Visit note: modular six-axis collaborative arm

The customer makes robots and sells them to small factories, labs and integrators. Their buyers load machines and pack parts beside people, without a fence, and change jobs often. They want a six-axis arm whose outer part, wrist included, can be exchanged on site. The user should do that in ten minutes with hand tools, without touching a wire.

What it has to do:
- Carry 10 kg, gripper included, at 680 mm from the shoulder axis.
- Swing half a turn about its base in 2 s with that load.
- Come back to a taught point within 0.1 mm.
- Turn the tool at least three quarters of a turn each way.
- Hold its load when the power fails, and meet ISO 10218-1.
- Be taught by hand, with buttons and a visible status light at the tool end.

What it has to fit:
- Grippers with the ISO 9409-1-40-4-M6 face, which also need 24 V at 1 A and a few signals.
- The customer's control box, which gives 48 V and 800 W through one cable.
- A pedestal top 200 mm square; the cable plug may overhang.

Two people must be able to lift it into place, so 22 kg at most. No cable may run outside the arm, where it could snag. It works indoors at up to 40 °C, in workshop dust, and gets wiped with a damp cloth.

They plan 150 arms a year. It sells as a premium product: buyers pay for trust and finish, but tooling has to earn its keep at that number.

The maker has an assembly hall, a machine shop and a test bench. Around it are the usual suppliers: foundries, sheet-metal and welding shops, extruders, moulders, printing bureaus, platers and painters, electronics assemblers, and catalogue houses for motors, gears and bearings.

# The design

## What 10 kg at 680 mm asks of each joint

I set the upper arm at 267 mm and the forearm at 408 mm between axes. The wrist centre then lies 675 mm from the shoulder axis and the tool face 754 mm. A load centred 30 mm off that face hangs at 784 mm, and that is my load case, with the arm stretched level.

- Shoulder (J2): 10 × 9.81 × 0.784 = 77 Nm. With the arm's own weight, about 112 Nm (estimate).
- Elbow (J3): 10 × 9.81 × 0.517 = 51 Nm, or about 64 Nm with the arm's weight (estimate).
- Wrist pitch (J5): 10 × 9.81 × 0.109 = 10.7 Nm. J4 sees the same when the wrist is bent square.
- Base (J1): the load's inertia is 10 × 0.784² = 6.1 kg m². Reaching 120°/s in 0.3 s takes 43 Nm for the load alone.

## Choices that shape the arm

| Choice | Taken | Alternative | Why it loses |
|---|---|---|---|
| Reduction | strain wave, 120:1 and 100:1 | planetary with 3 arcmin of play | 0.00087 rad × 784 mm = 0.7 mm at the load, against 0.1 mm |
| Place of the motors | one in each joint | elbow motor at the shoulder, with a belt | 64 Nm on an 80 mm pulley pulls 1.6 kN, and wrist belts would cross the parting |
| Forearm | steps 88 mm aside | straight, with the wrist beside it | the tool axis lies 88 mm off J4, so turning J4 also shifts the tool |
| Parting joint | toothed faces and a screwed collar, Ø78 | flange with outside M5 screws | 8.5 mm heads round a Ø66 link need a rim of at least 83 mm, and the screws are loose parts |
| Housings | sand cast | milled from solid | the shoulder housing needs a 112 × 130 × 123 mm block, 4.8 kg, for 3.6 mm walls |

Upper arm and elbow lie beside each other. The tube runs 102 mm beside the base axis, and the elbow brings the forearm back over it. J4, J5 and J6 cross at one point.

## Three sizes of drive for six joints

Each drive is coaxial and hollow: output flange, gear with crossed roller bearing, motor, brake, two encoders and driver board. J1 and J2 share the large size, J3 and J4 the medium, J5 and J6 the small.

A closed, uncooled motor gives about 16 kPa at its air gap for long. Lasting joint torque is 16 kPa × π/2 × D² × L × ratio × 0.78. For the large rotor, 49 × 23 mm, that makes 130 Nm.

| Joint | Needed, Nm | Rated / peak, Nm | Motor, lasting, Nm | Brake × ratio, Nm |
|---|---|---|---|---|
| J1 | 43 for the load, moving | 90 / 200 | 130 | 240 |
| J2 | 112 | 120 / 200 | 130 | 240 |
| J3 | 64 | 64 / 113 | 67 | 144 |
| J4 | 11 | 64 / 113 | 67 | 144 |
| J5 | 11 | 14 / 36 | 16 | 40 |
| J6 | 5, load 50 mm off axis | 10 / 28 | 16 | 40 |

The screws into the next link carry torque by friction. The medium size is tightest: eight M3 at 2 Nm give 3.3 kN each, and 8 × 3.3 kN × 0.15 × 39 mm = 154 Nm against a peak of 113. A brake stop can ask 144 Nm, and the gear's losses on top; whether the dowel in that joint bears the rest has to be worked out before release.

One crossed roller bearing carries each output. The barrels leave no room for a second.

## A wrist that comes off by hand

The stud on the elbow side has six teeth with 30° flanks; the sleeve on the forearm has matching slots. One tooth is out of step, so the module seats one way round. An M72 × 1.5 collar wedges them together. At 110 Nm from a pin spanner it presses with 9.5 to 14 kN, for friction of 0.15 to 0.1. The teeth then stay home to about 140 Nm of bending. A hard brake stop asks about 120. Both are estimates to be tested.

A dog-point screw in the collar runs in a groove all round the sleeve. Eased, it keeps the collar captive; tightened, it clamps the collar wherever it has come to rest. Spring pins carry power and bus. A plunger switch in the sleeve closes the enable loop only in the last 0.25 mm before the teeth seat, and opens before the pins part.

## Pieces at 150 a year

| Pieces | Material | Process |
|---|---|---|
| Column, six housings, forearm | A356 | sand cast, machined, painted |
| Base plate, upper tube, coupling stud, sleeve and collar | 6061-T6 | turned, milled or drilled where needed, anodised |
| Elbow nose, tool nose | 6061-T6 | turned, drilled, painted; tool nose also milled |
| Tool flange, output flanges | 7075-T6 | turned, drilled |
| Gear plates, motor cups, cable tubes | 6061-T6 | turned; plates and cups also milled |
| Motor shafts, brake hubs | 42CrMo4 | turned, flats milled; shaft seats ground |
| Thrust washer | stainless 301 | laser cut |
| Domed covers, forearm cover, button face | PA12 | powder printed, painted |
| Light ring | resin | printed |
| Keypad; link bands | silicone; EPDM | moulded |
| Gaskets | foam; EPDM at the base socket | cut |
| Driver, contact and button boards | FR4 | assembled |

Die-casting tools would not pay at this number. Sand casting asks for cored hollows and machining stock on every seat. Links join by bonded spigots of Ø58: a dowel sets the angle, and six M4 screws hold while the bond cures. At the tube, the 240 Nm of J2's brake over a 24 mm spigot put 240,000 / (π × 29² × 24) = 3.8 MPa into the bond; how it lasts under repeated load at 40 °C is to be tested.

Bought in: gears, frameless motors, brakes, bearings, encoders, seals, connectors, slip ring and screws.

## Wires through the middle

Supply and bus run from board to board through the hollow axes, with bores of 14, 9 and 7 mm. At J1 to J5 a tie holds the harness on the driver board and a split bush holds it at the front of the cable tube, so it twists between those two and never at a plug. J6 turns a full turn each way, so the tool's wires pass a slip ring rated 1 A a way.

Two enable lines each cut the gate supply and the brake coil on every driver board. Brakes close by spring.

## Building it and opening it again

1. Build each drive on the bench, wire it and run it in.
2. Screw the drive to the link that it turns, slide its housing over, and screw that on from the rear.
3. Build the arm from the elbow nose, with the coupling stud on it, down to the column, and the wrist module from the tool flange to the sleeve.
4. Set the arm on the base plate's two dowels, screw it down, and add the wrist module.

The boards of J2 to J5 lie under their own covers, J6's behind the button panel. J1's is reached by lifting the arm off its plate.

## Check against the brief

| Target | Verdict |
|---|---|
| 10 kg at 680 mm | only just met by the ratings with the load's centre up to 30 mm off the tool face, J3's heat still to be tested; missed beyond: 8 kg to 95 mm, 7 kg to 120, 5 kg to 200. For 10 kg further out, J5 must take the medium drive and J3 the large one, but with brakes that still give 40 and 144 Nm at the joint, as stronger ones could lift the coupling's teeth in a hard stop. J2 can keep its drive: at 680 mm from the shoulder axis the load asks 10 × 9.81 × 0.68 = 67 Nm and the arm's own weight 35, which leaves 18 of 120 Nm for what the bigger drives and their housings weigh; that and the 22 kg have to be checked |
| Half turn in 2 s | met by the drives: 180/120 + 0.3 = 1.8 s; the load then moves at 2.09 rad/s × 0.784 m = 1.6 m/s, and whether that is allowed beside people is to be tested. The load alone carries ½ × 10 × 1.6² = 13 J, several times what a blow to the body may, so the controller must allow this speed only while a safety scanner in the cell reports nobody near, and slow the arm before anyone comes within reach; the 2 s are then missed. The model has neither scanner nor speed limit yet, and the customer has still to be asked about both |
| 0.1 mm return | to be tested; one step of the 19-bit output encoder is 0.01 mm at 784 mm |
| Tool turn | met: 360° each way |
| Holds without power | met by the brakes' ratings, at J2, the tightest, 240 Nm against 112; to be tested |
| ISO 10218-1 | to be tested; for hand guiding it asks for an enabling device and an emergency stop near the tool, which the head lacks and must get |
| Hand teaching | keys and light met: seven keys and a light ring on the head; the force to guide the arm by hand is to be tested |
| Tool face; 24 V, 1 A | face met; signals met by two inputs and two outputs; 1 A is the full rating of one slip-ring way, and the fuse passes 1.5 A, so the two spare ways must double the 24 V and 0 V poles; the ring's heating is to be tested |
| 48 V, 800 W | met for lasting loads by the controller's limit: 12 A for the drives, brakes included, is 576 W, with the gripper's 24 W 600 W; missed at peaks of up to 2 s, where the drives still get 17 A, 816 W, with the gripper 840 W, 5% too much. That limit must come down to 15.5 A, 744 W, which leaves 56 W for gripper, lights and losses, and the peak setting of the box's breaker, which feeds these too, to 16.6 A; the lower limit costs slightly slower starts |
| 200 mm pedestal | met: foot Ø152, the socket's screw heads 82 mm from the axis |
| 22 kg | 19 kg estimated as drawn; to be weighed. The bigger drives at J3 and J5 add 1.5 kg in gears and motors alone, so 1.5 kg is left for larger housings and stronger output bearings; whether that is enough is to be worked out |
| Exchange in ten minutes | to be tested |
| No outside cable | met from base to tool; the gripper's own lead plugs in outside |
| 40 °C, dust, damp cloth | to be tested; seams have X-rings, covers have gaskets |
| Premium, tooling that pays | not costed; patterns and moulds have to be priced against 150 arms a year |

Weak spots I accept, save where a change is named:
- J3's held load about equals its rating, so it needs a heat run.
- The hardest stops exceed a catalogue gear unit's permissible moment on the single output bearing. If it fails, the arm can drop, so it must be rated for those stops; how far barrels and weight grow is to be worked out.
- The coupling's switch senses seating, not torque; that rests on the spanner. So that no wrist is left loose, a torque wrench with a pin-spanner head comes with the arm, set to give the collar 110 Nm.
- There are no hard stops, so software limits protect the harness. They must be safety-rated, or J1 to J5 must get stops; that stays open.

The model below doesn't yet have the bigger drives at J3 and J5, output bearings rated for the hardest stops, the head's enabling device and emergency stop, the doubled slip-ring poles, or the new limits on current and speed. All of these hold up its release.

design.py (build123d, millimetres) builds the pieces and their assembly, and ends with product, the parts list, where each made piece names the folder of its shop programs. Its other words: bodies: what moves as one, the first standing still; joins: how the copies of a body hold; joints: a tree, each at 0 in the pose drawn; couples: gears, screws, belts and cables; cables: drawn only; order: each copy with the way it comes from, and how far; show: about six seconds of the product at work; stands: false if it is held, hung or bolted down; mounted: what a wall, door or bench holds; yearly: how many are made in a year; spec: the ratings, loads, sizes and flows of such a product; drives: what moves each axis; tools: tool points with their payload; unit: two parts of one bought reducer or screw. Part 1 of 3:

FILE: design.py
"""Modular six-axis collaborative arm, shortest build: 10 kg at 680 mm."""

import functools
import math
from collections import namedtuple
from dataclasses import dataclass

from build123d import *


# ---- Axes, with the arm upright
PLATE_T = 10                       # black base plate
J1_SEAM, J2_HEIGHT = 145, 212      # above the table
J2_SEAM, TUBE_X, J3_SEAM = 63, 102, 51   # aside from J1
UPPER_ARM, FOREARM = 267, 408      # J2 to J3, J3 to J5
J4_SEAM = 47                       # above J3
WRIST_STEP, J5_SEAM = 88, 45       # aside from J4
J6_SEAM = 45                       # above J5
J3_HEIGHT = J2_HEIGHT + UPPER_ARM
J5_HEIGHT = J3_HEIGHT + FOREARM
POSE = (-6, -11, -43, 0, -84, 0)   # from upright, about each drive's output
TRAVEL = (180, 150, 150, 180, 120, 360)   # to each side of upright
SEAM_GAP = 0.6

# ---- Fits and threads
FIT, SLIP, BOND, PRESS = 0.03, 0.08, 0.05, 0.01   # on diameter: play of a pilot and of a link end, adhesive gap, bearing seat
DOWEL_GRIP, HUB_GRIP = 0.02, 0.025   # on diameter: a pressed dowel's hole, and the brake hub's bore, are so much under size
LEAD_IN = 0.4
PITCH = {2: 0.4, 2.5: 0.45, 3: 0.5, 4: 0.7, 5: 0.8, 6: 1}
CLEAR = {2: 2.4, 2.5: 2.9, 3: 3.4, 4: 4.5, 5: 5.5, 6: 6.6, 8: 9}
HEAD = {2: 3.8, 2.5: 4.5, 3: 5.5, 4: 7, 5: 8.5, 6: 10}
SPOT = {2.5: 5, 3: 6, 4: 8, 6: 11}
RUN_OUT = 3                        # pitches of drilled hole under a blind thread


def circle(pcd, angles):
    return [(pcd / 2 * math.cos(math.radians(a)), pcd / 2 * math.sin(math.radians(a))) for a in angles]


def spaced(count, first):
    return [first + k * 360 / count for k in range(count)]


@dataclass(eq=False)
class Drive:
    """One size of joint. Its z is the axis, 0 at the seam."""
    name: str
    gear_size: int
    ratio: int
    screw: float          # thread of the neck, spline and mounting screws
    dowel: tuple          # diameter, length
    flange: tuple         # diameter, thickness
    pilot_d: float        # spigot that centres the next link
    neck: tuple           # bolt circle, count, screw length
    output: tuple         # bolt circle, count, thread, screw length
    unit: tuple           # gear unit: diameter, length
    race: tuple           # inner ring of its crossed roller bearing: diameter, width
    spline: tuple         # circular spline: pitch diameter, width, pilot, bolt circle, screw length
    plate: tuple          # gear plate: diameter, thickness
    mount: tuple          # bolt circle, places, screw length
    cup: tuple            # motor cup: diameter, flange, bottom
    bulkhead_t: float
    stator: tuple         # diameter, bore, stack, end turns
    bearing: tuple        # number, bore, outside, width, land of the inner ring
    seal: tuple           # input seal: bore, outside
    shaft: tuple          # bore, rotor seat, depth of the flat
    circlip: tuple        # DIN 471: groove, thickness, radial width
    tube: tuple           # cable tube: diameter, bore
    tube_bearing: tuple   # number, bore, outside, width
    brake: tuple          # diameter, width, bolt circle, screw length, N m
    encoder_d: float
    board: tuple          # diameter, centre hole, pillar height
    phases: tuple         # the motor's cores: distance from the axis, pitch and diameter of their holes in the board, diameter of a core
    cup_screws: tuple     # where the first of the two lies, length
    wire_d: float
    rotor_recess: tuple = (0, 0)   # in both faces of the rotor, whose rim reaches out past its hub: diameter, depth
    plate_trough: float = 0        # how deep the gear plate's spigot is hollowed for the front end turns

    def __post_init__(self):
        self.z_race = -self.flange[1] + RACE_RECESS
        self.z_spline = self.z_race - self.unit[1]
        self.z_plate = self.z_spline - self.plate[1]
        self.z_bulkhead = self.z_plate - self.cup[1]
        self.z_seat = self.z_bulkhead - self.bulkhead_t
        self.z_stack = self.z_plate - CUP_PILOT + self.plate_trough - 0.5 - self.stator[3]
        self.z_collar = self.z_stack - self.stator[2] + self.rotor_recess[1]
        self.z_floor = self.z_stack - self.stator[2] - self.stator[3] - 1
        self.z_cup = self.z_floor - self.cup[2]
        self.z_brake = self.z_cup - self.brake[1]
        self.z_board = self.z_brake - self.board[2]
        self.z_seal = self.z_spline - SPLINE_PILOT - OIL_SEAL[1]
        self.z_front_bearing = self.z_seal - self.bearing[3]
        self.z_rear_bearing = self.z_cup + LIP + WAVE_SPRING
        self.z_circlip = self.z_spline + self.spline[1]
        self.z_shaft = (self.z_circlip + self.circlip[1] + 2, self.z_brake + self.tube_bearing[3] + 0.5)
        self.z_motor_ring = self.z_brake - RING_GAP
        self.z_output_ring = self.z_motor_ring - RING_T - 2 * RING_GAP - SENSOR_T
        self.end_d, self.tail_d, self.hub_d = self.bearing[1] - 1, self.tube_bearing[2] - 1, self.tube_bearing[2] + 5
        self.boss_d = self.bearing[2] + 3
        self.tube_seat = self.tube_bearing[1]
        self.neck_angles = spaced(self.neck[1], 180 / self.neck[1])
        self.notch_w = HEAD[self.screw] + 0.6
        self.neck_holes = circle(self.neck[0], self.neck_angles)
        self.neck_dowel = circle(self.neck[0], [720 / self.neck[1]])
        self.neck_thread = self.neck[2] - self.flange[1] + 1
        self.output_holes = circle(self.output[0], spaced(self.output[1], 180 / self.output[1]))
        self.spline_holes = circle(self.spline[3], spaced(self.mount[1], 90))
        step = 360 / self.mount[1]
        places = circle(self.mount[0], spaced(self.mount[1], (90 + step / 2) % step))
        self.mount_dowel, self.mount_holes = places[:1], places[1:]
        self.mount_spot = self.mount[0] - self.cup[0] + 0.9
        self.spline_sink = self.screw + 0.3
        self.cup_holes = circle(self.plate[0] - 5.5, spaced(2, self.cup_screws[0]))
        self.brake_holes = circle(self.brake[2], spaced(3, 30))
        self.pillar_holes = circle(self.brake[2], spaced(3, 60))
        self.lead_r, self.lead_hole = self.brake[2] / 2 - 0.5, self.phases[3] + 0.5
        self.lead_holes = circle(2 * self.lead_r, (BRIDGE - LEAD_SPREAD, BRIDGE, BRIDGE + LEAD_SPREAD))
        self.head_holes = [tuple(Vector(self.brake[2] / 2 - 1, y).rotate(Axis.Z, READ_HEAD))[:2] for y in (-4, 4)]


RACE_RECESS, NECK_PILOT, SPLINE_PILOT, CUP_PILOT = 1, 2.5, 2, 1.5
CUP_RELIEF = 0.6                   # behind its pilot the motor cup is so much thinner, which clears the mounting screws' heads
TROUGH_RIM = 1                     # what a trough leaves of the gear plate's spigot
LIP, WAVE_SPRING, SHAFT_COLLAR = 1.2, 0.8, 0.6
OIL_SEAL = (3, 3)                  # radial height at the output, and width
SEAM_SEAL, SEAM_GROOVE = 1.78, (2, 1)   # X-ring on the output flange: cord; width and depth of its groove
HUB_FLAT, MOUNT_DOWEL_IN = 0.8, 4  # depth of the brake hub's flat; how far the mounting dowel enters the bulkhead
WIRE_RISE = 2                      # wires above a driver board
BRIDGE, READ_HEAD, HARNESS_OUT, BRAKE_LEAD = 120, 225, 240, 345   # degrees round it from the harness's inlet
LEAD_SPREAD = 15                   # degrees between the motor's cores
SUPPLY_PLUG = (8, 5, 5.2)          # XT30: how far the plug stands out of its socket, pitch of its poles, height
RING_T, RING_GAP, RING_LIP, SENSOR_T, RING_SCREW = 3, 0.5, 0.8, 1.5, (2, 4)
SMALL_SCREW, BRAKE_SINK, BOARD_T, BOARD_HOLE = 2.5, 2.8, 1.6, 2.7
TIE, TIE_HEAD, TIE_HOLE = (2.5, 1), (4.5, 3.6), 3   # the cable tie that holds the harness on a driver board: width and thickness; side and height of its head
BUSH_L, BUSH_COLLAR, BUSH_GRIP = 8, (1.5, 1), 0.4   # the bush that holds it in a cable tube: length; reach and height of its collar; how tight it sits

# The large and medium motors have 20 poles and 24 slots, with one narrow coil on each tooth
LARGE = Drive("Large", 25, 120, screw=4, dowel=(4, 12), flange=(103, 7), pilot_d=85, neck=(95, 8, 16), output=(50, 8, 6, 16),
              unit=(85, 44), race=(62, 14), spline=(63.5, 10, 67, 75, 20), plate=(96, 9), mount=(88, 12, 20), cup=(81, 4, 5), bulkhead_t=8,
              stator=(76, 50, 23, 4), bearing=(6805, 25, 37, 7, 28.8), seal=(28, 35), shaft=(19, 28, 0.8), circlip=(22.9, 1.2, 3),
              tube=(18, 14), tube_bearing=(6703, 17, 23, 4), brake=(71, 14, 62, 16, 2), encoder_d=39, board=(78, 20, 14),
              phases=(32, 12.8, 2.15, 3), cup_screws=(90, 10), wire_d=2.8, rotor_recess=(42, 3))
MEDIUM = Drive("Medium", 20, 120, screw=3, dowel=(3, 10), flange=(85, 5), pilot_d=69, neck=(78, 8, 12), output=(40, 8, 5, 12),
               unit=(70, 36), race=(50, 11), spline=(50.8, 7.5, 54, 62, 16), plate=(78, 7.5), mount=(70.5, 12, 16), cup=(65, 3, 5), bulkhead_t=6,
               stator=(60, 42, 17, 3), bearing=(6804, 20, 32, 7, 23.8), seal=(22, 28), shaft=(14, 23, 0.8), circlip=(18, 1.2, 2.5),
               tube=(13, 9), tube_bearing=(6701, 12, 18, 4), brake=(56, 10, 48, 12, 1.2), encoder_d=31, board=(64, 16, 12),
               phases=(26, 9, 1.75, 2.7), cup_screws=(90, 8), wire_d=2.2, rotor_recess=(36, 2), plate_trough=CUP_PILOT)
SMALL = Drive("Small", 14, 100, screw=2.5, dowel=(2.5, 8), flange=(68, 4.5), pilot_d=54, neck=(62, 6, 10), output=(30, 8, 3, 8),
              unit=(55, 29), race=(38, 9), spline=(35.6, 6, 40, 49, 14), plate=(62, 6.5), mount=(55, 6, 12), cup=(50, 2.5, 5), bulkhead_t=4.5,
              stator=(45, 27, 12, 3.5), bearing=(6802, 15, 24, 5, 17.9), seal=(17, 22), shaft=(11, 17.5, 0.6), circlip=(13.4, 1, 2.1),
              tube=(10, 7), tube_bearing=(679, 9, 14, 4.5), brake=(48, 10, 41, 12, 0.4), encoder_d=26, board=(49, 10, 12),
              phases=(20, 9, 1.15, 2.1), cup_screws=(15, 8), wire_d=1.8)
DRIVES = (LARGE, LARGE, MEDIUM, MEDIUM, SMALL, SMALL)
ONWARD = (LARGE, MEDIUM, MEDIUM, MEDIUM, SMALL)    # whose size of wire runs on through the cable tubes of J1 to J5
TIE_AT = {LARGE: 12.5, MEDIUM: 10.5, SMALL: 7.5}   # from the axis, between a board's centre hole and its outlet
# Ahead of the coupling's fuse, 48 V comes onto a driver board by a power plug of its own, and goes on by cores that are soldered into two holes
SUPPLY_INLET = {LARGE: (27, -5, 0), MEDIUM: (13.5, -8, 45)}   # the socket's mouth, and the way it looks; the medium one lies aslant, under the crown of the elbow's cover
SUPPLY_OUTLET = {LARGE: (26, 18, 6), MEDIUM: (23, 20, 5.4)}   # the holes: distance from the axis, degrees beyond the cable tie, pitch
# Each link's neck holes are turned so far that, as the arm stands, its screws lie in line with the notches of the drive
CLOCK = [math.remainder(-angle, 360 / s.neck[1]) for s, angle in zip(DRIVES, POSE)]

# ---- Link ends: a spigot bonded in a socket, a radial dowel that sets its angle, six radial screws, and a soft band over their heads
LINK_D, SPIGOT_D, SPIGOT_BORE = 66, 58, 45
BAND_D, BAND_W, BAND_BORE = 70.5, 16, 64.2   # the bore before it is stretched on
LINK_SCREW, LINK_ANGLES = (4, 10), spaced(6, 30)
LINK_DOWEL, LINK_DOWEL_AT = (4, 10), [0]
LINK_SINK_D, LINK_HEAD_D = 9.7, 8.96
SPIGOT_L, TUBE_SPIGOT_L = 15, 24


@dataclass(eq=False)
class Housing:
    """A barrel along -z from the seam, with a neck toward +x that flows into it."""
    drive: Drive
    barrel: tuple         # diameter at the seam, at the rim, length
    wall: float
    neck: tuple           # diameter, distance from the seam, length from the barrel's axis
    blend: tuple          # how far it runs along the barrel toward seam and rim, and degrees round it
    on: Drive = None      # the drive whose flange carries the neck
    spigot: float = 0     # or the length of a spigot
    inset: float = 4      # of the cover's screws from the rim
    turn: float = 90      # where the first of them lies, from the neck
    hub: bool = False     # it holds no drive, and is screwed to a flange at its seam
    clock: float = 0      # how far that flange's holes are turned
    pry: float = None     # where its rim has a flat to prise the cover off at, from the neck

    def radius(self, z):
        front, rear, length = self.barrel
        return (front - (front - rear) * (0.25 * -z / length + 0.75 * (z / length) ** 2)) / 2

    @property
    def neck_plane(self):
        return Plane((self.neck[2], 0, -self.neck[1]), x_dir=(0, 0, -1), z_dir=(-1, 0, 0))

    @property
    def pry_place(self):
        return Rot(0, 0, self.pry) * Pos(self.barrel[1] / 2 - PRY_FLAT[0], 0)

    @property
    def cover_holes(self):
        return circle(self.barrel[1] - 2 * self.inset, spaced(COVER_SCREWS, self.turn))


COVER_SCREWS, COVER_BOSS = 3, (7, 9)
COVER_EDGE, COVER_WALL, COVER_THREAD = 1.4, 2, 6.5
FOAM_T, FOAM_GAP, FOAM_STOP = 1.5, 1, 4.6   # gaskets of the covers: free and squeezed; the pads round the screws that set that gap
COVER_LIP = (3.5, 1.2, 1)          # height, thickness, and its room in the cast bore
PRY_FLAT = (0.7, 3)                # depth and height
NECK_RING = 13                     # depth of the tapped ring in a neck
FLANGE_GAP = 0.6

SHOULDER = Housing(LARGE, (112, 104, 130), 3.6, (112, J2_SEAM, J2_HEIGHT - J1_SEAM), (61, 64, 82), on=LARGE, clock=CLOCK[0])
HUB = Housing(LARGE, (112, 104, 85), 3.6, (68, TUBE_X - J2_SEAM, 63), (37.5, 43, 64), spigot=TUBE_SPIGOT_L, hub=True, clock=CLOCK[1])
UPPER_ELBOW = Housing(MEDIUM, (91, 84, 100), 3.2, (68, TUBE_X - J3_SEAM, 51), (44, 44, 70), spigot=TUBE_SPIGOT_L, turn=60)
LOWER_ELBOW = Housing(MEDIUM, (94, 84, 105), 3.2, (90, J4_SEAM, J3_SEAM), (46, 54, 82), on=MEDIUM, turn=UPPER_ELBOW.turn, clock=CLOCK[2])
WRIST = Housing(SMALL, (75, 68, 91), 3.2, (67, WRIST_STEP - J5_SEAM, 43), (40, 43, 78), spigot=SPIGOT_L, pry=45)
TOOL_HEAD = Housing(SMALL, (75, 68, 99), 3.2, (75, J6_SEAM, J5_SEAM), (43, 45, 82), on=SMALL, inset=8, turn=45, clock=CLOCK[4])
COLUMN = Housing(LARGE, (112, 122, J1_SEAM - PLATE_T), 4.5, None, None)
BOARD_NOTCH = COVER_BOSS[0] + 2    # the small driver board comes out past the head's bosses
DOME = {LARGE: 12, MEDIUM: 8.5, SMALL: 4}
TUBE_L = UPPER_ARM - HUB.neck[2] - UPPER_ELBOW.neck[2]

# ---- Foot and socket boss
FOOT_D, FOOT_RIM, FOOT_CONE, FOOT_BLEND = 152, 14, (130, 21), (120, 33)   # rim height; diameter and height where the cone and its blend end
FOOT_BORE, FOOT_PILOT = 112, 2
FOOT_HOLES, FOOT_SEAT = circle(136, spaced(4, 45)), 8
BOSS_ANGLE, BOSS_W, BOSS_FACE, BOSS_TOP, BOSS_R = 135, 52, 76, 62, 5
SOCKET_Z, SOCKET_BORE, SOCKET_FLANGE, SOCKET_SQUARE, GASKET_T = 38, 30, (42, 3), 32, 1
SOCKET_CORNER, GASKET_SQUEEZED = 4, 0.8 * GASKET_T
SOCKET_HOLES = [(u * SOCKET_SQUARE / 2, v * SOCKET_SQUARE / 2) for u in (-1, 1) for v in (-1, 1)]
PLUG_D, PLUG_BODY, PLUG_BUSHING = 31, 36, 34
TABLE_HOLES, TABLE_SINK = circle(84, spaced(4, 45)), 18   # for M8 countersunk bolts
FOOT_DOWELS, FOOT_DOWEL, FOOT_DOWEL_IN = circle(136, (90, 270)), (6, 14), 6   # they bring the arm back to its place on the plate
TABLE_DOWELS = circle(84, (0, 180))   # and these holes the plate to its place on the table
PLATE_RECESS = (60, 5)

# ---- Nose, coupling and forearm: heights above J3
NOSE_TOP, NOSE_D = 79, 68
COUPLING_FACE, COUPLING_TOP = 121, 181
STUD_D = 63
COLLAR_D, COLLAR_Z, COLLAR_LIP, COLLAR_BORE = 78, (114, 136), 9.5, LINK_D + 0.3
COLLAR_THREAD, COLLAR_THREAD_L = (72, 1.5), 6.5
SPANNER_ANGLES, SPANNER_HOLE = (45, 135), (6, 3)    # for a DIN 1810 B pin spanner: diameter, depth
THRUST_WASHER = (LINK_D + 0.4, 0.5, 1)              # under the collar's lip: bore, thickness, slit
CLAMP_D, CENTRE_D, CENTRE_L = 69.5, 46, 6
TEETH, TOOTH, TOOTH_RING = (0, 50, 120, 180, 240, 300), (9, 3), (57, 69)   # root width and height; one odd tooth sets the way round
TOOTH_FLANK, TOOTH_CLEAR, TOOTH_SLOT_END = 30, 0.3, 28   # only the flanks bear: faces and tips stay clear
LOCK_ANGLE, LOCK_Z, LOCK_SCREW = 270, 132.3, (5, 8)   # the set screw in the collar's lip
LOCK_DOG, LOCK_FLOAT = (3.5, 2.5), 0.15             # its ISO 4028 dog point: diameter and length; its play to each side in the sleeve's groove
LOCK_HEAD, LOCK_BODY, LOCK_PLUNGER = (5, 2), (4, 9), 1.5   # the switch in the sleeve's face: diameters and lengths
LOCK_SWITCH_R, LOCK_SINK = 26.5, (LOCK_HEAD[0] + 0.1, 2.2)   # it lies between the spigot and the teeth; diameter and depth of its head's seat
LOCK_WEB = 138                     # the top of the sleeve's web round groove and switch
LOCK_SOCKET = (-5.5, -10.3)        # where its lead plugs in, on the contact board
CONTACT_D, CONTACT_BORE, CONTACT_DEPTH, CONTACT_LEDGE = 44, 32, 15, 6
CONTACT_HOLES = circle(38.5, (90, 215, 325))        # uneven, so that a board goes in one way only
CONTACT_PINS = [(x, y) for y in (-2.5, 2.5) for x in (-7.5, -2.5, 2.5, 7.5)]
SEAL_BORES, SEAL_CORD = (43, 63), 1.5               # O-rings: on the centring spigot, and under the collar
SEAL_GROOVE = (2.1, 1.2)                            # width, and depth from the bore that the ring presses on
BAND_Z = FOREARM - WRIST.neck[2] - BAND_W
# Sections of the forearm: height and side step of its belly, the same of its back, width across
FOREARM_SKIN = [(COUPLING_TOP, -33, COUPLING_TOP, 33, 66), (190, -33, 182, 37, 66), (199, -30.5, 183.5, 42, 65), (210, -22.5, 185.5, 47, 63),
                (216.5, -9, 188, 52, 60), (218, 6, 191, 58, 57), (220, 23, 196, 65, 54), (226, 37, 205, 74.5, 52), (236, 46, 220, 84.5, 52),
                (251, 52, 240, 92, 52), (273, 55.5, 269, 95, 52), (297, 55.5, 296, 95, 52), (314, 55.5, 316, 95.5, 54),
                (325, 55, 327, 100, 57), (334, 55, 335, 110, 62), (340, 55, 340.5, 118.5, 65), (344, 55, 344, 121, 66), (BAND_Z, 55, BAND_Z, 121, 66)]
FOREARM_ROOM = [(179, -21, 179, 21, 42), (191, -26, 185, 28, 53), (202, -23.5, 188, 40, 55), (211, -10, 191.5, 49, 52), (214, 6, 194.5, 56, 49),
                (216, 24, 199.5, 63, 46), (222.5, 39, 208, 71.5, 44), (234, 49.5, 222, 81, 44), (250, 56, 241, 88, 44), (273, 59.5, 269, 91, 44),
                (297, 59.5, 296, 91, 44), (315, 59.5, 317, 91.5, 46), (327, 59.5, 329.5, 96, 49), (337, 60, 338.5, 106, 51),
                (345, 61, 345, 113, 52), (353, 62, 353, 114, 52)]
BACK_W, BACK_T, BACK_LEDGE, BACK_GAP = 30, 5.5, 4, 0.8   # the cover on the forearm's back
BACK_SINK, BACK_TAPE = 1.5, 3      # depth of its screws' heads; width of the foam tape under it
BACK_ENDS = (166, 323)             # along the line at 45 degrees that its outline is laid out on
BACK_SCREWS, BACK_BRIDGE, BACK_WINDOW = (8, 12), 12, 20   # the sections at which it is screwed
BACK_SILL = 14                     # from the cover's lower end to the first window
LEDGE_ENDS, LEDGE_RUN_OUT = (125, 345), ((12, 177), (113, 354))   # the wall under the cover goes on past both its ends, to these places

# ---- Tool end: heights above the J6 seam
TOOL_NOSE = (62, 28)               # diameter and height of its face
TOOL_WEB, TOOL_GROOVE = (15, 21), (55, 23)   # web
TOOL_D, TOOL_FACE, TOOL_RECESS, TOOL_DOWEL = 50, 34, (25, 6), (6, 7)   # ISO 9409-1-40-4-M6
TOOL_HOLES, TOOL_DOWEL_AT = circle(40, spaced(4, 0)), circle(40, [45])
TOOL_FIXING, TOOL_THREAD = circle(36, (135, 225, 315)) + circle(36, [71]), 7
TOOL_CLOCK = circle(22, [180])
PORT_FLAT, PORT_START, PORT_Z, PORT_D, PORT_SCREWS = 33.5, 3.5, 10, 8.5, (-10, 10)   # M8 tool socket
PORT_PLATE, PORT_BOSS, PORT_CAP = 1.2, (8, 5.5), (7.5, 3)   # its flange; diameter and height of its boss, and of its cap
LIGHT_H, LIGHT_BORE, LIGHT_FLOOR = 6.2, 61, (46, 1.6)   # the floor carries the light out to the rim
PAD_D, BUTTON_D, BUTTON_GAP = 27, 12, 0.3
BUTTONS = circle(43, (17, 159, -136))
PAD_SWITCHES, PAD_PIPS = circle(17, spaced(4, 0)), circle(22, spaced(4, 0))
PAD_DISH = (11, 0.8)               # in the middle of the jog pad: diameter, depth
BUTTON_BOARD_D, BOARD_PLAY, MAT_D, MAT_T = 58, 0.3, 60, 2.1   # the board and the keypad's mat, as they sit in the light ring
MAT_RIB = (0.35, 0.5)              # the mat's edge is a rib: how far the seat squeezes it, and the width of its crest
SEAT_FLAT, SEAT_CORNER = 27.7, 8   # both seats pass inside the face's catches: from the axis, radius of their corners
FACE_T = 1.5
KEY_WEB, KEY_LIFT = (1.2, 0.4), 0.9   # each key hangs on a web, so wide and thick, and so far above the board
SWITCH_H, SWITCH_ROOM, PAD_PIVOT = 1.6, (5.5, 2.4), 3
HEAD_POCKET = (5.4, 3.4, 1.5)      # in the mat, over the head of each of the board's screws: diameters and height
PLUNGER = (2, SWITCH_H + 0.2)      # diameter, and height of its end above the board
CATCH_ANGLES, CATCH, BARB = (115, 265, 345), (8, 0.8), (0.35, 0.8)   # the face's catches: width, thickness; reach and height of the barb
CATCH_FLOOR = 0.8                  # under the catches' pockets
SLIP_RING, SLIP_RING_GRIP = (18, 4), 0.06   # length of its capsule, diameter of its stem; how tight the capsule sits
SLIP_TAB, SLIP_TAB_AT, SLIP_FLOAT = (2, 6.8), 180, 0.5   # the stem's tab: width and reach; where it points; its play all round in the board's notch


# ---- Ways to draw
Via = namedtuple("Via", "r z")     # a point through which an arc runs between its neighbours


def broken(points):
    """A profile of (r, z) points; a third number chamfers that corner."""
    out = []
    for k, p in enumerate(points):
        if len(p) == 2:
            out.append(p)
            continue
        for q in (points[k - 1], points[(k + 1) % len(points)]):
            f = p[2] / math.dist(p[:2], q[:2])
            out.append((p[0] + (q[0] - p[0]) * f, p[1] + (q[1] - p[1]) * f))
    return out


def half_section(points):
    points = broken(points)
    ring = [(Vector(p[0], 0, p[1]), isinstance(p, Via)) for p in points + points[:1]]
    edges = []
    for k, ((a, a_via), (b, b_via)) in enumerate(zip(ring, ring[1:])):
        if b_via:
            edges.append(Edge.make_three_point_arc(a, b, ring[k + 2][0]))
        elif not a_via:
            edges.append(Edge.make_line(a, b))
    return Face(Wire(edges))


def ring_section(bore, d, z0, z1, edge=None):
    more = (edge,) if edge else ()
    inner = more if bore else ()
    return [(bore / 2, z0, *inner), (d / 2, z0, *more), (d / 2, z1, *more), (bore / 2, z1, *inner)]


def hoop(points):
    return Wire([Edge.make_spline(points, periodic=True, parameters=list(range(len(points) + 1)))])


def level(z, up=1):
    """The plane at height z whose normal looks out of the metal; holes keep their x and y when given by at()."""
    return Plane((0, 0, z), x_dir=(1, 0, 0), z_dir=(0, 0, up))


def at(points, z, up=1):
    return [Pos(x, y, 0) * level(z, up).location for x, y in points]


def radial(z, d, angles=LINK_ANGLES):
    """Places round a link end, each looking outward."""
    return [Plane((x, y, z), z_dir=(x, y, 0)).location for x, y in circle(d, angles)]


class Drilled(BasePartObject):
    """A hole from the current place along -z, as steps of (diameter, depth), that ends in a drill's point unless flat."""

    def __init__(self, *steps, flat=False, above=0.0, mode=Mode.SUBTRACT):
        points, top = [(0, above)], above
        for d, depth in steps:
            points += [(d / 2, top), (d / 2, -depth)]
            top = -depth
        points.append((0, top - (0 if flat else 0.3 * steps[-1][0])))
        super().__init__(Solid.revolve(half_section(points), 360, Axis.Z), mode=mode)


def tapped(size, depth):
    """The steps of a blind thread."""
    return (size, depth), (size - PITCH[size], depth + RUN_OUT * PITCH[size])


class Sunk(BasePartObject):
    """A clearance hole with a countersink of 90 degrees."""

    def __init__(self, size, sink_d, depth, mode=Mode.SUBTRACT):
        r = CLEAR[size] / 2
        points = [(0, 0), (sink_d / 2, 0), (r, r - sink_d / 2), (r, -depth), (0, -depth)]
        super().__init__(Solid.revolve(half_section(points), 360, Axis.Z), mode=mode)


def socket_holes(z, place=Location()):
    """The holes round a link's socket, for its screws and its dowel."""
    with BuildPart() as holes:
        with Locations(*(place * p for p in radial(z, LINK_D))):
            Sunk(LINK_SCREW[0], LINK_SINK_D, 6, Mode.ADD)
        with Locations(*(place * p for p in radial(z, LINK_D, LINK_DOWEL_AT))):
            Drilled((LINK_DOWEL[0] + FIT, 6), flat=True, mode=Mode.ADD)
    return holes.part


def spigot_holes(z, place=Location()):
    with BuildPart() as holes:
        for angles, d in ((LINK_ANGLES, LINK_SCREW[0]), (LINK_DOWEL_AT, LINK_DOWEL[0] - DOWEL_GRIP)):
            with Locations(*(place * p for p in radial(z, SPIGOT_D, angles))):
                Drilled((d, (SPIGOT_D - SPIGOT_BORE) / 2 + 1), flat=True, mode=Mode.ADD)
    return holes.part


def flatted(d, flat, z):
    """The outline of a shaft end with its flat toward +x."""
    with BuildSketch(Plane.XY.offset(z)) as sketch:
        Circle(d / 2)
        with Locations((d - flat, 0)):
            Rectangle(d, d, mode=Mode.SUBTRACT)
    return sketch.sketch


# ---- Housings
def barrel_line(h, wall, z0, z1):
    return [(h.radius(z0) - wall, z0), Via(h.radius((z0 + z1) / 2) - wall, (z0 + z1) / 2), (h.radius(z1) - wall, z1)]


def seam_z(h):
    return 0 if h.hub else -SEAM_GAP


@functools.cache
def neck_blend(h):
    """The neck: it leaves its round end square, and runs out tangent into the barrel all round."""
    d, z0, reach = h.neck
    fore, aft, wrap = h.blend
    ribs = []
    for turn in map(math.radians, spaced(32, 0)):
        c, s = math.cos(turn), math.sin(turn)
        z, around = -z0 + (fore + aft) / 2 * c + (fore - aft) / 2 * c * c, math.radians(wrap) * s
        r = h.radius(z) - 0.25
        start, end = Vector(reach, d / 2 * s, -z0 + d / 2 * c), Vector(r * math.cos(around), r * math.sin(around), z)
        rise = ((r - start.Y * math.sin(around)) / math.cos(around) - end.X) / (reach - end.X)
        corner = Vector(end.X + math.hypot(max(rise, 0), 0.25 * s ** 4) * (reach - end.X), start.Y, start.Z)
        ribs.append([start * (1 - t) ** 2 + corner * 2 * t * (1 - t) + end * t * t for t in (k / 6 for k in range(7))])
    hoops = [hoop(list(row)) for row in zip(*ribs)]
    root = hoop([Vector(0, y, z - z0) for z, y in circle(d / 3, spaced(32, 0))])
    faces = [*Shell.make_loft(hoops).faces(), *Shell.make_loft([hoops[-1], root], ruled=True).faces(), Face(hoops[0]), Face(root)]
    return Solid(Shell(faces)).fix()


@functools.cache
def housing_skin(h):
    front, rear = seam_z(h), -h.barrel[2]
    with BuildPart() as skin:
        revolve(half_section([(0, front), *barrel_line(h, 0, front, rear), (0, rear)]), Axis.Z)
        add(neck_blend(h))
    return skin.part


def room_line(h, stock=0.0):
    """The inside of a barrel from the seam to the bulkhead or the hub's ring; stock is what a casting has more."""
    s, front = h.drive, seam_z(h)
    if h.hub:
        return [(s.pilot_d / 2 - stock, front), (s.pilot_d / 2 - stock, -NECK_RING)]
    r, depth = s.flange[0] / 2 + FLANGE_GAP, -s.flange[1] - s.screw - 2
    inner = s.plate[0] / 2 + 2
    return [(min(r, inner) if stock else r, front), (min(r, inner) if stock else r, depth), (inner, depth - bool(stock))]


def bulkhead_section(h, stock=0.0):
    s = h.drive
    bore, outer = s.cup[0] / 2 - stock, s.plate[0] / 2 + 0.5
    root = h.radius(s.z_seat) - h.wall + 0.6
    return [(bore, s.z_bulkhead + stock), (outer, s.z_bulkhead + stock), (outer, s.z_bulkhead + 2), (root, s.z_bulkhead + 4.5),
            (root, s.z_seat - 3), (outer, s.z_seat - 1), (bore, s.z_seat - 1)]


def neck_room_section(h, stock=0.0):
    """The inside of a neck, about neck_plane."""
    d, z0, reach = h.neck
    if h.on:
        bore, wide = h.on.pilot_d / 2, min(d / 2, h.radius(-z0)) - h.wall - 3.5
        return [(0, 0), (bore - stock, 0), (bore - stock, NECK_PILOT + 1.5), (bore - 1.5, NECK_PILOT + 1.5 + bool(stock)), (bore - 1.5, NECK_RING), (wide, NECK_RING + 8), (wide, reach), (0, reach)]
    return [(0, -h.spigot), (SPIGOT_BORE / 2, -h.spigot), (SPIGOT_BORE / 2, 2), (d / 2 - 6.5, 10), (d / 2 - 6.5, reach), (0, reach)]


def cover_bosses(h):
    with BuildSketch(level(-h.barrel[2])) as bosses:
        with PolarLocations(h.barrel[1] / 2 - h.inset + 3, COVER_SCREWS, h.turn):
            SlotCenterToCenter(6, COVER_BOSS[0])
    return bosses.sketch


def housing_room(h, stock=0.0):
    """All that is hollow in a housing. With stock it is the shape of the sand core."""
    s, rear = h.drive, -h.barrel[2]
    front = room_line(h, stock)
    if h.hub:
        back = barrel_line(h, h.wall, -NECK_RING - 6, rear)
    else:
        back = [(front[-1][0], s.z_bulkhead), *barrel_line(h, h.wall, s.z_seat, rear)]
    with BuildPart() as room:
        revolve(half_section([(0, front[0][1]), *front, *back, (0, rear)]), Axis.Z)
        if h.neck:
            add(h.neck_plane * Rot(0, 0, 50) * Solid.revolve(half_section(neck_room_section(h, stock)), 360, Axis.Z))
            extrude(cover_bosses(h), amount=COVER_BOSS[1], mode=Mode.SUBTRACT)
        if not h.hub:
            revolve(half_section(bulkhead_section(h, stock)), Axis.Z, mode=Mode.SUBTRACT)
    return room.part


def mouth(d, z, up=1):
    """The section of a lead-in chamfer at the mouth of a bore."""
    return half_section([(0, z), (d / 2 + LEAD_IN, z), (d / 2 - 1, z - up * (LEAD_IN + 1)), (0, z - up * (LEAD_IN + 1))])


def spigot_section(length, z=0, up=1):
    return [(0, z), ((SPIGOT_D - SLIP) / 2, z), ((SPIGOT_D - SLIP) / 2, z + up * length, LEAD_IN), (0, z + up * length)]


def dowel_depth(s):
    """How deep the dowel's hole goes into a neck."""
    return s.dowel[1] - s.flange[1] + 1.5


def flange_places(h):
    """The drive whose flange this housing is screwed to, and where that flange lies."""
    drive, face = (h.drive, Rot(0, 180, 0)) if h.hub else (h.on, h.neck_plane.location)
    return drive, face * Rot(0, 0, h.clock)


def bulkhead_holes(s):
    """For the mounting screws and the dowel, and pockets for the heads of the motor cup's own screws."""
    with BuildPart() as holes:
        with Locations(*at(s.mount_holes, s.z_seat, -1)):
            Drilled((s.mount_spot, 0), (CLEAR[s.screw], s.bulkhead_t), flat=True, above=4, mode=Mode.ADD)
        with Locations(*at(s.mount_dowel, s.z_bulkhead)):
            Drilled((s.dowel[0] + FIT, s.bulkhead_t + 2), flat=True, mode=Mode.ADD)
        with Locations(*at(s.cup_holes, s.z_bulkhead)):
            Drilled((SPOT[SMALL_SCREW], SMALL_SCREW + 0.5), mode=Mode.ADD)
    return holes.part


def make_housing(h):
    s, rear = h.drive, -h.barrel[2]
    carrier, face = flange_places(h)
    with BuildPart() as part:
        add(housing_skin(h))
        if h.spigot:
            add(h.neck_plane * Solid.revolve(half_section(spigot_section(h.spigot, up=-1)), 360, Axis.Z))
        add(housing_room(h), mode=Mode.SUBTRACT)
        if not h.hub:
            revolve(mouth(s.flange[0] + 2 * FLANGE_GAP, -SEAM_GAP), Axis.Z, mode=Mode.SUBTRACT)
            revolve(mouth(s.cup[0], s.z_bulkhead), Axis.Z, mode=Mode.SUBTRACT)
            add(bulkhead_holes(s), mode=Mode.SUBTRACT)
        if carrier:
            add(face * Solid.revolve(mouth(carrier.pilot_d, 0, -1), 360, Axis.Z), mode=Mode.SUBTRACT)
            with Locations(*(face * p for p in at(carrier.neck_holes, 0, -1))):
                Drilled(*tapped(carrier.screw, carrier.neck_thread))
            with Locations(*(face * p for p in at(carrier.neck_dowel, 0, -1))):
                Drilled((carrier.dowel[0] + BOND, dowel_depth(carrier)))
        if h.spigot:
            add(spigot_holes(-BAND_W / 2, h.neck_plane.location), mode=Mode.SUBTRACT)
        with Locations(*at(h.cover_holes, rear, -1)):
            Drilled(*tapped(SMALL_SCREW, COVER_THREAD))
        if h.pry:
            with Locations(h.pry_place * Pos(0, 0, rear)):
                Box(h.wall, h.barrel[1] / 2, 2 * PRY_FLAT[1], align=(Align.MIN, Align.CENTER, Align.CENTER), mode=Mode.SUBTRACT)
    return part.part


def column_line():
    foot = -COLUMN.barrel[2]
    cone, blend = (FOOT_CONE[0] / 2, foot + FOOT_CONE[1]), (FOOT_BLEND[0] / 2, foot + FOOT_BLEND[1])
    return [(COLUMN.barrel[0] / 2, -SEAM_GAP), Via(COLUMN.barrel[0] / 2 + 2.4, blend[1] / 2), blend, Via(blend[0] + 1.3, cone[1] + 5), cone,
            (FOOT_D / 2, foot + FOOT_RIM), (FOOT_D / 2, foot)]


SOCKET_PLANE = Plane((BOSS_FACE, 0, SOCKET_Z - J1_SEAM), x_dir=(0, 1, 0), z_dir=(1, 0, 0))


def boss_outline():
    foot, top, half = -COLUMN.barrel[2], BOSS_TOP - J1_SEAM, BOSS_W / 2
    eave = top - half * math.tan(math.radians(2))
    with BuildSketch(Plane.YZ) as outline:
        Polygon((-half, foot), (half, foot), (half, eave), (0, top), (-half, eave), align=None)
        fillet(outline.vertices().group_by(Axis.Y)[1], BOSS_R)
    return outline.sketch


@functools.cache
def column_skin():
    foot = -COLUMN.barrel[2]
    with BuildPart() as skin:
        revolve(half_section([(0, -SEAM_GAP), *column_line(), (0, foot)]), Axis.Z)
        extrude(boss_outline(), amount=BOSS_FACE)
    return skin.part


def column_room(stock=0.0):
    s, foot = LARGE, -COLUMN.barrel[2]
    front = room_line(COLUMN, stock)
    bore = FOOT_BORE / 2
    with BuildPart() as room:
        revolve(half_section([(0, -SEAM_GAP), *front, (front[-1][0] + 3, s.z_bulkhead), (bore - 1.5, s.z_seat - 20), (bore - 1.5, foot + FOOT_PILOT + 2 + bool(stock)),
                              (bore - stock, foot + FOOT_PILOT + 2), (bore - stock, foot), (0, foot)]), Axis.Z)
        revolve(half_section(bulkhead_section(COLUMN, stock)), Axis.Z, mode=Mode.SUBTRACT)
    return room.part


def make_column():
    s, foot = LARGE, -COLUMN.barrel[2]
    with BuildPart() as part:
        add(column_skin())
        add(column_room(), mode=Mode.SUBTRACT)
        revolve(mouth(s.flange[0] + 2 * FLANGE_GAP, -SEAM_GAP), Axis.Z, mode=Mode.SUBTRACT)
        revolve(mouth(s.cup[0], s.z_bulkhead), Axis.Z, mode=Mode.SUBTRACT)
        revolve(mouth(FOOT_BORE, foot, -1), Axis.Z, mode=Mode.SUBTRACT)
        add(bulkhead_holes(s), mode=Mode.SUBTRACT)
        with Locations(*at(FOOT_DOWELS, foot, -1)):
            Drilled((FOOT_DOWEL[0] + FIT, FOOT_DOWEL[1] - FOOT_DOWEL_IN + 1.5))
        with Locations(*at(FOOT_HOLES, foot + FOOT_SEAT)):
            Drilled((SPOT[6], 0), (CLEAR[6], FOOT_SEAT), flat=True, above=FOOT_BLEND[1])
        with Locations(SOCKET_PLANE):
            Drilled((SOCKET_BORE, BOSS_FACE - FOOT_BORE / 2 + 6), flat=True)
            with Locations(*SOCKET_HOLES):
                Drilled(*tapped(3, 7))
    return part.part


def dome_line(d, height, z=0):
    """A crown that closes toward -z, or toward +z if its height is negative."""
    sphere = (d * d / 4 + height * height) / (2 * height)
    return [(d / 2, z), Via(d / 4, z - height + sphere * (1 - math.sqrt(1 - (d / 4 / sphere) ** 2))), (0, z - height)]


def make_cover(h):
    """The domed cover of a barrel; z = 0 is the face that presses the gasket."""
    d, rise = h.barrel[1], DOME[h.drive]
    high, thick, room = COVER_LIP
    lip = d / 2 - h.wall - room
    inner = dome_line(2 * (lip - thick), rise + COVER_EDGE - COVER_WALL - 0.5, -0.5)
    with BuildPart() as part:
        revolve(half_section([(d / 2, 0), *dome_line(d, rise, -COVER_EDGE), *inner[::-1], (lip - thick, high), (lip, high, LEAD_IN), (lip, 0)]), Axis.Z)
        with Locations(*at(h.cover_holes, 0)):
            Cylinder(COVER_BOSS[0] / 2 + 1.2, 2 * high, align=(Align.CENTER, Align.CENTER, Align.MIN), mode=Mode.SUBTRACT)
            Cylinder(COVER_BOSS[0] / 2, COVER_EDGE, align=(Align.CENTER, Align.CENTER, Align.MAX))
            Cylinder(FOAM_STOP / 2, FOAM_GAP, align=(Align.CENTER, Align.CENTER, Align.MIN))
        with Locations(*at(h.cover_holes, -COVER_EDGE, -1)):
            Drilled((SPOT[SMALL_SCREW] + 0.2, 0), (CLEAR[SMALL_SCREW], COVER_EDGE + FOAM_GAP), flat=True, above=rise)
    return part.part


def make_cover_gasket(h):
    """It lies on the rim, and runs round both sides of each screw."""
    r = h.barrel[1] / 2
    with BuildPart() as part:
        with BuildSketch():
            Circle(r - 0.2)
            Circle(r - h.wall - 0.6, mode=Mode.SUBTRACT)
            with PolarLocations(r - h.inset + 5, COVER_SCREWS, h.turn):
                SlotCenterToCenter(10, COVER_BOSS[0] + 1.6)
            Circle(r - 0.2, mode=Mode.INTERSECT)
            with Locations(*h.cover_holes):
                Circle(FOAM_STOP / 2, mode=Mode.SUBTRACT)
            if h.pry:
                with Locations(h.pry_place):
                    Rectangle(h.wall, r, align=(Align.MIN, Align.CENTER), mode=Mode.SUBTRACT)
        extrude(amount=FOAM_T)
    return part.part


# ---- Forearm, in the frame of J3 with the arm upright
def forearm_loft(rows):
    hoops = []
    for z0, x0, z1, x1, width in rows:
        middle, half = Vector(x0 + x1, 0, z0 + z1) / 2, Vector(x1 - x0, 0, z1 - z0) / 2
        hoops.append(hoop([middle - half * c + Vector(0, width / 2 * s, 0) for c, s in circle(2, spaced(24, 0))]))
    return Solid.make_loft(hoops)


@functools.cache
def forearm_skin():
    return forearm_loft(FOREARM_SKIN)


def back_point(k, depth=0.0):
    """The place on the forearm's back at section k, so far under the skin, looking outward."""
    before, here, after = (Vector(r[3], 0, r[2]) for r in (FOREARM_SKIN[max(k - 1, 0)], FOREARM_SKIN[k], FOREARM_SKIN[k + 1]))
    along = ((after - here).normalized() + ((here - before).normalized() if k else Vector())).normalized()
    out = Vector(along.Z, 0, -along.X)
    return Plane(here - out * depth, x_dir=(0, 1, 0), z_dir=out)


BACK_PLANE = Plane((0, 0, 0), x_dir=(1, 0, 1), z_dir=(1, 0, -1))


def back_patch(depth, width, ends=BACK_ENDS, run_out=()):
    """What lies outside a floor so far under the forearm's back, within an outline with round ends."""
    line = [back_point(k, depth).origin for k in (1, 3, 5, *range(6, 16))]
    if run_out:
        line[0], line[-1] = (Vector(x, 0, z) for x, z in run_out)
    far = [line[-1] + Vector(40, 0, -40), line[0] + Vector(100, 0, -100)]
    with BuildPart() as patch:
        side = Face(Wire([Edge.make_spline(line), *Wire.make_polygon([line[-1], *far, line[0]], close=False).edges()]))
        extrude(side, amount=BACK_W, both=True)
        with BuildSketch(BACK_PLANE):
            with Locations((sum(ends) / 2, 0)):
                RectangleRounded(ends[1] - ends[0], width, 0.4 * width)
        extrude(amount=-FOREARM, mode=Mode.INTERSECT)
    return patch.part

def back_windows():
    """Where the windows under the cover begin and end; the bridge beyond each takes one of its screws."""
    bridges = [BACK_PLANE.to_local_coords(back_point(k, BACK_T + BACK_LEDGE / 2).origin).X for k in BACK_SCREWS]
    edges = [BACK_ENDS[0] + BACK_SILL, *(b + way * BACK_BRIDGE / 2 for b in bridges for way in (-1, 1))]
    return list(zip(edges[::2], edges[1::2]))


def forearm_rooms():
    """The passage, the recess for the cover, and the windows between them."""
    passage = forearm_loft(FOREARM_ROOM) - back_patch(BACK_T + BACK_LEDGE, BACK_W + 2 * BACK_LEDGE, LEDGE_ENDS, LEDGE_RUN_OUT)
    return [passage, back_patch(BACK_T, BACK_W), *(back_patch(BACK_T + 2 * BACK_LEDGE, BACK_WINDOW, ends) for ends in back_windows())]


def make_forearm():
    top = BAND_Z + BAND_W
    with BuildPart() as part:
        add(forearm_skin())
        revolve(half_section(spigot_section(SPIGOT_L, COUPLING_TOP, -1)), Axis.Z)
        with Locations((WRIST_STEP, 0, BAND_Z - 1)):
            Cylinder(LINK_D / 2 - 0.2, BAND_W + 1, align=(Align.CENTER, Align.CENTER, Align.MIN))
        for room in forearm_rooms():
            add(room, mode=Mode.SUBTRACT)
        with Locations(level(COUPLING_TOP - SPIGOT_L, -1)):
            Drilled((SPIGOT_BORE, SPIGOT_L + 3), flat=True)
        with Locations((WRIST_STEP, 0, top)):
            Drilled((SPIGOT_D, SPIGOT_L + 0.5), flat=True)
        add(Pos(WRIST_STEP, 0) * Solid.revolve(mouth(SPIGOT_D, top), 360, Axis.Z), mode=Mode.SUBTRACT)
        add(spigot_holes(COUPLING_TOP - BAND_W / 2), mode=Mode.SUBTRACT)
        add(socket_holes(top - BAND_W / 2, Pos(WRIST_STEP, 0)), mode=Mode.SUBTRACT)
        with Locations(*(back_point(k, BACK_T) for k in BACK_SCREWS)):
            Drilled((SMALL_SCREW, BACK_LEDGE + 1.5), flat=True, above=1)
    return part.part


def make_forearm_cover():
    with BuildPart() as part:
        add(forearm_skin())
        add(back_patch(BACK_T - FOAM_GAP, BACK_W - 2 * BACK_GAP, (BACK_ENDS[0] + BACK_GAP, BACK_ENDS[1] - BACK_GAP)), mode=Mode.INTERSECT)
        with Locations(*(back_point(k, BACK_T) for k in BACK_SCREWS)):
            Cylinder(FOAM_STOP / 2, 2 * FOAM_GAP, align=(Align.CENTER, Align.CENTER, Align.MIN))
        with Locations(*(back_point(k, BACK_SINK) for k in BACK_SCREWS)):
            Drilled((SPOT[SMALL_SCREW] + 0.2, 0), (CLEAR[SMALL_SCREW], BACK_T), flat=True, above=BACK_T)
    return part.part


def make_forearm_tape():
    """A loop of foam tape on the ledge round both windows."""
    width, ends = BACK_W - 2 * BACK_GAP, (BACK_ENDS[0] + BACK_GAP, back_windows()[-1][1] + BACK_BRIDGE + BACK_TAPE)
    with BuildPart() as part:
        add(back_patch(BACK_T, width, ends))
        add(back_patch(BACK_T - FOAM_T, BACK_W + 2), mode=Mode.SUBTRACT)
        add(back_patch(BACK_T + 1, width - 2 * BACK_TAPE, (ends[0] + BACK_TAPE, ends[1] - BACK_TAPE)), mode=Mode.SUBTRACT)
    return part.part


# ---- Turned pieces of a drive
def flange_profile(s):
    r, t, pilot, race, seat = s.flange[0] / 2, s.flange[1], (s.pilot_d - FIT) / 2, (s.race[0] + FIT) / 2, (s.tube_seat + BOND) / 2
    return [(seat, s.z_race, 0.2), (race, s.z_race), (race, -t, 0.3), (r, -t, LEAD_IN), (r, 0, LEAD_IN), (pilot, 0), (pilot, NECK_PILOT, LEAD_IN),
            (pilot - 2, NECK_PILOT, 0.3), (pilot - 2, 0), (seat, 0, 0.3)]


def seam_groove(s):
    """Its root diameter, and from and to along the axis."""
    middle = -(s.flange[1] + SEAM_GAP) / 2
    return s.flange[0] - 2 * SEAM_GROOVE[1], middle - SEAM_GROOVE[0] / 2, middle + SEAM_GROOVE[0] / 2


def make_output_flange(s):
    root, z0, z1 = seam_groove(s)
    with BuildPart() as part:
        revolve(half_section(flange_profile(s)), Axis.Z)
        revolve(half_section(ring_section(root, s.flange[0], z0, z1)), Axis.Z, mode=Mode.SUBTRACT)
        for points, d in ((s.output_holes, CLEAR[s.output[2]]), (s.neck_holes, CLEAR[s.screw]), (s.neck_dowel, s.dowel[0] - DOWEL_GRIP)):
            with Locations(*points):
                Hole(d / 2)
    return part.part


def cable_tube_profile(s):
    """It brings the output's angle back to the encoder. Its front is bonded in the flange; its rear slides in the bearing in the brake hub."""
    r, bore, seat, end, step = s.tube[0] / 2, s.tube[1] / 2, s.tube_seat / 2, s.z_output_ring - RING_T, s.z_shaft[1] + 0.5
    rear = seat - PRESS / 2
    return [(bore, end, 0.25), (rear, end, 0.3), (rear, step), (r, step), (r, s.z_race), (seat, s.z_race), (seat, 0, 0.2), (bore, 0, 0.5)]


def make_cable_tube(s):
    with BuildPart() as part:
        revolve(half_section(cable_tube_profile(s)), Axis.Z)
    return part.part


def brake_hub_profile(s, stock=0.0):
    """It is pressed on the motor shaft up to the rear bearing, and carries the brake disc, the motor's encoder ring and the cable tube's bearing."""
    r, ring, bore, seat = (s.hub_d - FIT) / 2, (s.hub_d - 1 - FIT) / 2, s.tail_d / 2 - stock, (s.tube_bearing[2] - PRESS) / 2 - stock
    rear, floor = s.z_motor_ring - RING_T, s.z_brake + s.tube_bearing[3]
    return [(seat, rear, 0.3), (ring, rear, 0.3), (ring, s.z_motor_ring), (r, s.z_motor_ring, 0.2), (r, s.z_rear_bearing, 0.7), (bore, s.z_rear_bearing, 0.3), (bore, floor), (seat, floor)]


def hub_flat(s):
    """From and to, along the hub: the flat that drives the brake disc and takes the ring's set screw."""
    return s.z_motor_ring - RING_T, s.z_cup - 0.5


def make_brake_hub(s):
    z0, z1 = hub_flat(s)
    with BuildPart() as part:
        revolve(half_section(brake_hub_profile(s)), Axis.Z)
        with Locations(((s.hub_d - FIT) / 2 - HUB_FLAT, 0, z0)):
            Box(s.hub_d, s.hub_d, z1 - z0, align=(Align.MIN, Align.CENTER, Align.MIN), mode=Mode.SUBTRACT)
    return part.part


def notches(s, z):
    """The neck screws and their driver pass through these, so that a drive goes on and comes off as one unit."""
    with BuildSketch(level(z)) as sketch:
        with PolarLocations(s.neck[0] / 2 + 2, s.neck[1], s.neck_angles[0]):
            SlotCenterToCenter(4, s.notch_w)
    return sketch.sketch


def gear_plate_profile(s):
    """The front bearing is bonded in its seat, and takes the wave generator's thrust both ways. The input seal is pressed in up to it."""
    r, spigot, seat, seal, boss = s.plate[0] / 2, (s.stator[0] - FIT) / 2, (s.bearing[2] + FIT) / 2, s.seal[1] / 2, s.boss_d / 2
    pilot, back, recess = (s.spline[2] + FIT) / 2, s.z_plate - CUP_PILOT, s.z_spline - SPLINE_PILOT
    return [(seat, s.z_front_bearing, 0.3), (boss, s.z_front_bearing, 0.3), (boss, back), (spigot, back, 0.3), (spigot, s.z_plate), (r, s.z_plate, LEAD_IN), (r, s.z_spline, LEAD_IN),
            (pilot, s.z_spline, 0.3), (pilot, recess), (seal, recess, 0.3), (seal, s.z_seal), (seat, s.z_seal)]


def front_turn_room(s):
    """The trough round the front bearing's boss: its diameters, top and floor."""
    top = s.z_plate - CUP_PILOT
    return s.boss_d, s.stator[0] - 2 * TROUGH_RIM, top, top + s.plate_trough


def make_gear_plate(s):
    with BuildPart() as part:
        revolve(half_section(gear_plate_profile(s)), Axis.Z)
        if s.plate_trough:
            revolve(half_section(ring_section(*front_turn_room(s))), Axis.Z, mode=Mode.SUBTRACT)
        extrude(notches(s, s.z_plate), amount=s.plate[1], mode=Mode.SUBTRACT)
        with Locations(*at(s.spline_holes, s.z_plate + s.spline_sink, -1)):
            Drilled((SPOT[s.screw], 0), (CLEAR[s.screw], s.plate[1]), flat=True, above=s.plate[1])
        for points, d in ((s.mount_holes, s.screw), (s.cup_holes, SMALL_SCREW), (s.mount_dowel, s.dowel[0] - DOWEL_GRIP)):
            with Locations(*at(points, s.z_spline)):
                Hole(d / 2)
    return part.part


def end_turn_room(s):
    """The trough round the rear bearing's boss: its diameters, floor and top."""
    return s.boss_d, s.stator[0] + BOND - 1.6, s.z_floor, s.z_rear_bearing + s.bearing[3]


def motor_cup_profile(s):
    """The rear bearing slides in its seat, against the wave spring."""
    r, flange, bore, seat, lip = (s.cup[0] - FIT) / 2, s.plate[0] / 2, (s.stator[0] + BOND) / 2, (s.bearing[2] + PRESS) / 2, s.bearing[2] / 2 - 1.5
    shoulder, body, (_, room, _, top) = s.z_stack - s.stator[2], s.cup[0] / 2 - CUP_RELIEF, end_turn_room(s)
    step = [(room / 2, shoulder), (room / 2, top)] if shoulder > top else []
    return [(lip, s.z_cup, 0.2), (body, s.z_cup, LEAD_IN), (body, s.z_seat), (r, s.z_seat + 1), (r, s.z_bulkhead), (flange, s.z_bulkhead, LEAD_IN), (flange, s.z_plate, LEAD_IN),
            (bore, s.z_plate, LEAD_IN), (bore, shoulder), *step, (seat, top, 0.3), (seat, s.z_cup + LIP), (lip, s.z_cup + LIP)]


def make_motor_cup(s):
    with BuildPart() as part:
        revolve(half_section(motor_cup_profile(s)), Axis.Z)
        revolve(half_section(ring_section(*end_turn_room(s))), Axis.Z, mode=Mode.SUBTRACT)
        extrude(notches(s, s.z_bulkhead), amount=s.cup[1], mode=Mode.SUBTRACT)
        for points, d in ((s.mount_holes, CLEAR[s.screw]), (s.cup_holes, CLEAR[SMALL_SCREW]), (s.mount_dowel, s.dowel[0] + FIT)):
            with Locations(*at(points, s.z_plate)):
                Drilled((d, s.cup[1]), flat=True)
        for points, d in ((s.brake_holes, SMALL_SCREW), (s.lead_holes, s.lead_hole)):
            with Locations(*at(points, s.z_cup, -1)):
                Drilled((d, s.cup[2]), flat=True)
    return part.part


def shaft_flat(s):
    """From and to, along the shaft: the flat that drives the wave generator."""
    return s.z_spline - 0.5, s.z_shaft[0]


def shaft_seats(s):
    """Diameter, from and to: the ground seats of the brake hub and the two bearings."""
    seat = s.bearing[1] + PRESS
    return (s.tail_d + HUB_GRIP, s.z_shaft[1], s.z_rear_bearing + 0.2), (seat, s.z_rear_bearing + 0.2, s.z_rear_bearing + s.bearing[3]), (seat, s.z_front_bearing, s.z_seal - 0.2)


def circlip_groove(s):
    return s.circlip[0], s.z_circlip - 0.1, s.z_circlip + s.circlip[1]


def motor_shaft_profile(s, stock=0.0):
    """Stock is what the seats have more before they are ground."""
    (front, rear), ((tail, _, _), (seat, z0, z1), (_, z2, z3)), collar = s.z_shaft, shaft_seats(s), s.z_collar
    bore, end, tail, seat, middle = s.shaft[0] / 2, (s.end_d - FIT) / 2, tail / 2 + stock, seat / 2 + stock, (s.shaft[1] - BOND) / 2
    return [(bore, rear, 0.2), (tail, rear, 0.3), (tail, z0), (seat, z0, 0.3), (seat, z1), (middle, z1), (middle, collar - SHAFT_COLLAR),
            (middle + 1, collar - SHAFT_COLLAR), (middle + 1, collar), (middle, collar), (middle, z2, 0.2), (seat, z2),
            (seat, z3, 0.3), (end, z3), (end, front, 0.3), (bore, front, 0.2)]


def make_motor_shaft(s):
    (z0, z1), (root, *groove) = shaft_flat(s), circlip_groove(s)
    with BuildPart() as part:
        revolve(half_section(motor_shaft_profile(s)), Axis.Z)
        revolve(half_section(ring_section(root, s.end_d, *groove)), Axis.Z, mode=Mode.SUBTRACT)
        with Locations(((s.end_d - FIT) / 2 - s.shaft[2], 0, z0)):
            Box(s.end_d, s.end_d, z1 - z0, align=(Align.MIN, Align.CENTER, Align.MIN), mode=Mode.SUBTRACT)
    return part.part


def lane_pitch(s):
    return s.wire_d + 0.1


def tie_span(s):
    """Between the middles of a cable tie's two legs."""
    return 3 * lane_pitch(s) + TIE[1]


def outlet_holes(s):
    """For the +48 V and the 0 V cores that run on to the next board; the cable tie lies on +x."""
    r, turn, pitch = SUPPLY_OUTLET[s]
    return [tuple(Vector(r, side * pitch / 2).rotate(Axis.Z, turn))[:2] for side in (1, -1)]


def driver_board_outline(s):
    with BuildSketch() as outline:
        Circle(s.board[0] / 2)
        Circle(s.board[1] / 2, mode=Mode.SUBTRACT)
        with Locations(*board_holes(s)):
            Circle(BOARD_HOLE / 2, mode=Mode.SUBTRACT)
        with Locations(Rot(0, 0, -HARNESS_OUT) * Pos(TIE_AT[s], 0)):
            with GridLocations(1, tie_span(s), 1, 2):
                Circle(TIE_HOLE / 2, mode=Mode.SUBTRACT)
        if s is SMALL:
            with Locations(*RIM_HOLES):
                Circle(BOARD_NOTCH / 2, mode=Mode.SUBTRACT)
            with Locations(Rot(0, 0, -SLIP_TAB_AT) * Pos(SLIP_TAB[1] / 2, 0)):
                SlotOverall(SLIP_TAB[1] + 2 * SLIP_FLOAT, SLIP_TAB[0] + 2 * SLIP_FLOAT, mode=Mode.SUBTRACT)
    return outline.sketch


def make_driver_board(s):
    with BuildPart() as part:
        extrude(driver_board_outline(s), amount=BOARD_T)
        with Locations(Rot(0, 0, -BRIDGE) * Pos(s.phases[0], 0)):
            with GridLocations(1, s.phases[1], 1, 3):
                Hole(s.phases[2] / 2)
        if s in SUPPLY_OUTLET:
            with Locations(*(Rot(0, 0, -HARNESS_OUT) * Pos(x, -y) for x, y in outlet_holes(s))):
                Hole(s.phases[2] / 2)
    return part.part


def board_place(s):
    """The board's top looks toward the cover."""
    return level(s.z_board, -1).location


def board_holes(s):
    return [(x, -y) for x, y in s.pillar_holes]


# ---- Bought pieces of a drive
def turned(points):
    with BuildPart() as part:
        revolve(half_section(points), Axis.Z)
    return part.part


def output_thread(s):
    return s.output[3] + s.z_race + 1


def spline_thread(s):
    return s.spline[4] - (s.plate[1] - s.spline_sink) - s.spline[1] + 1


def make_inner_race(s):
    with BuildPart() as part:
        revolve(half_section(ring_section(s.tube[0] + 0.5, s.race[0], s.z_race - s.race[1], s.z_race, 0.3)), Axis.Z)
        with Locations(*at(s.output_holes, s.z_race)):
            Drilled((s.output[2], output_thread(s)), flat=True)
    return part.part


def race_front(s):
    return s.z_race - RACE_RECESS - 0.6


def make_outer_race(s):
    r, bore, front, rear = s.unit[0] / 2, s.race[0] / 2 + 0.1, race_front(s), s.z_spline + s.spline[1]
    seal, room = s.race[0] / 2 + OIL_SEAL[0], max(s.spline[0] / 2 + 1, bore + 0.5)
    with BuildPart() as part:
        revolve(half_section([(room, rear), (r, rear), (r, front, LEAD_IN), (seal, front), (seal, front - OIL_SEAL[1]), (bore, front - OIL_SEAL[1]),
                              (bore, s.z_race - s.race[1]), (room, s.z_race - s.race[1])]), Axis.Z)
        with Locations(*at(s.spline_holes, rear, -1)):
            Drilled((s.screw, spline_thread(s)), flat=True)
    return part.part
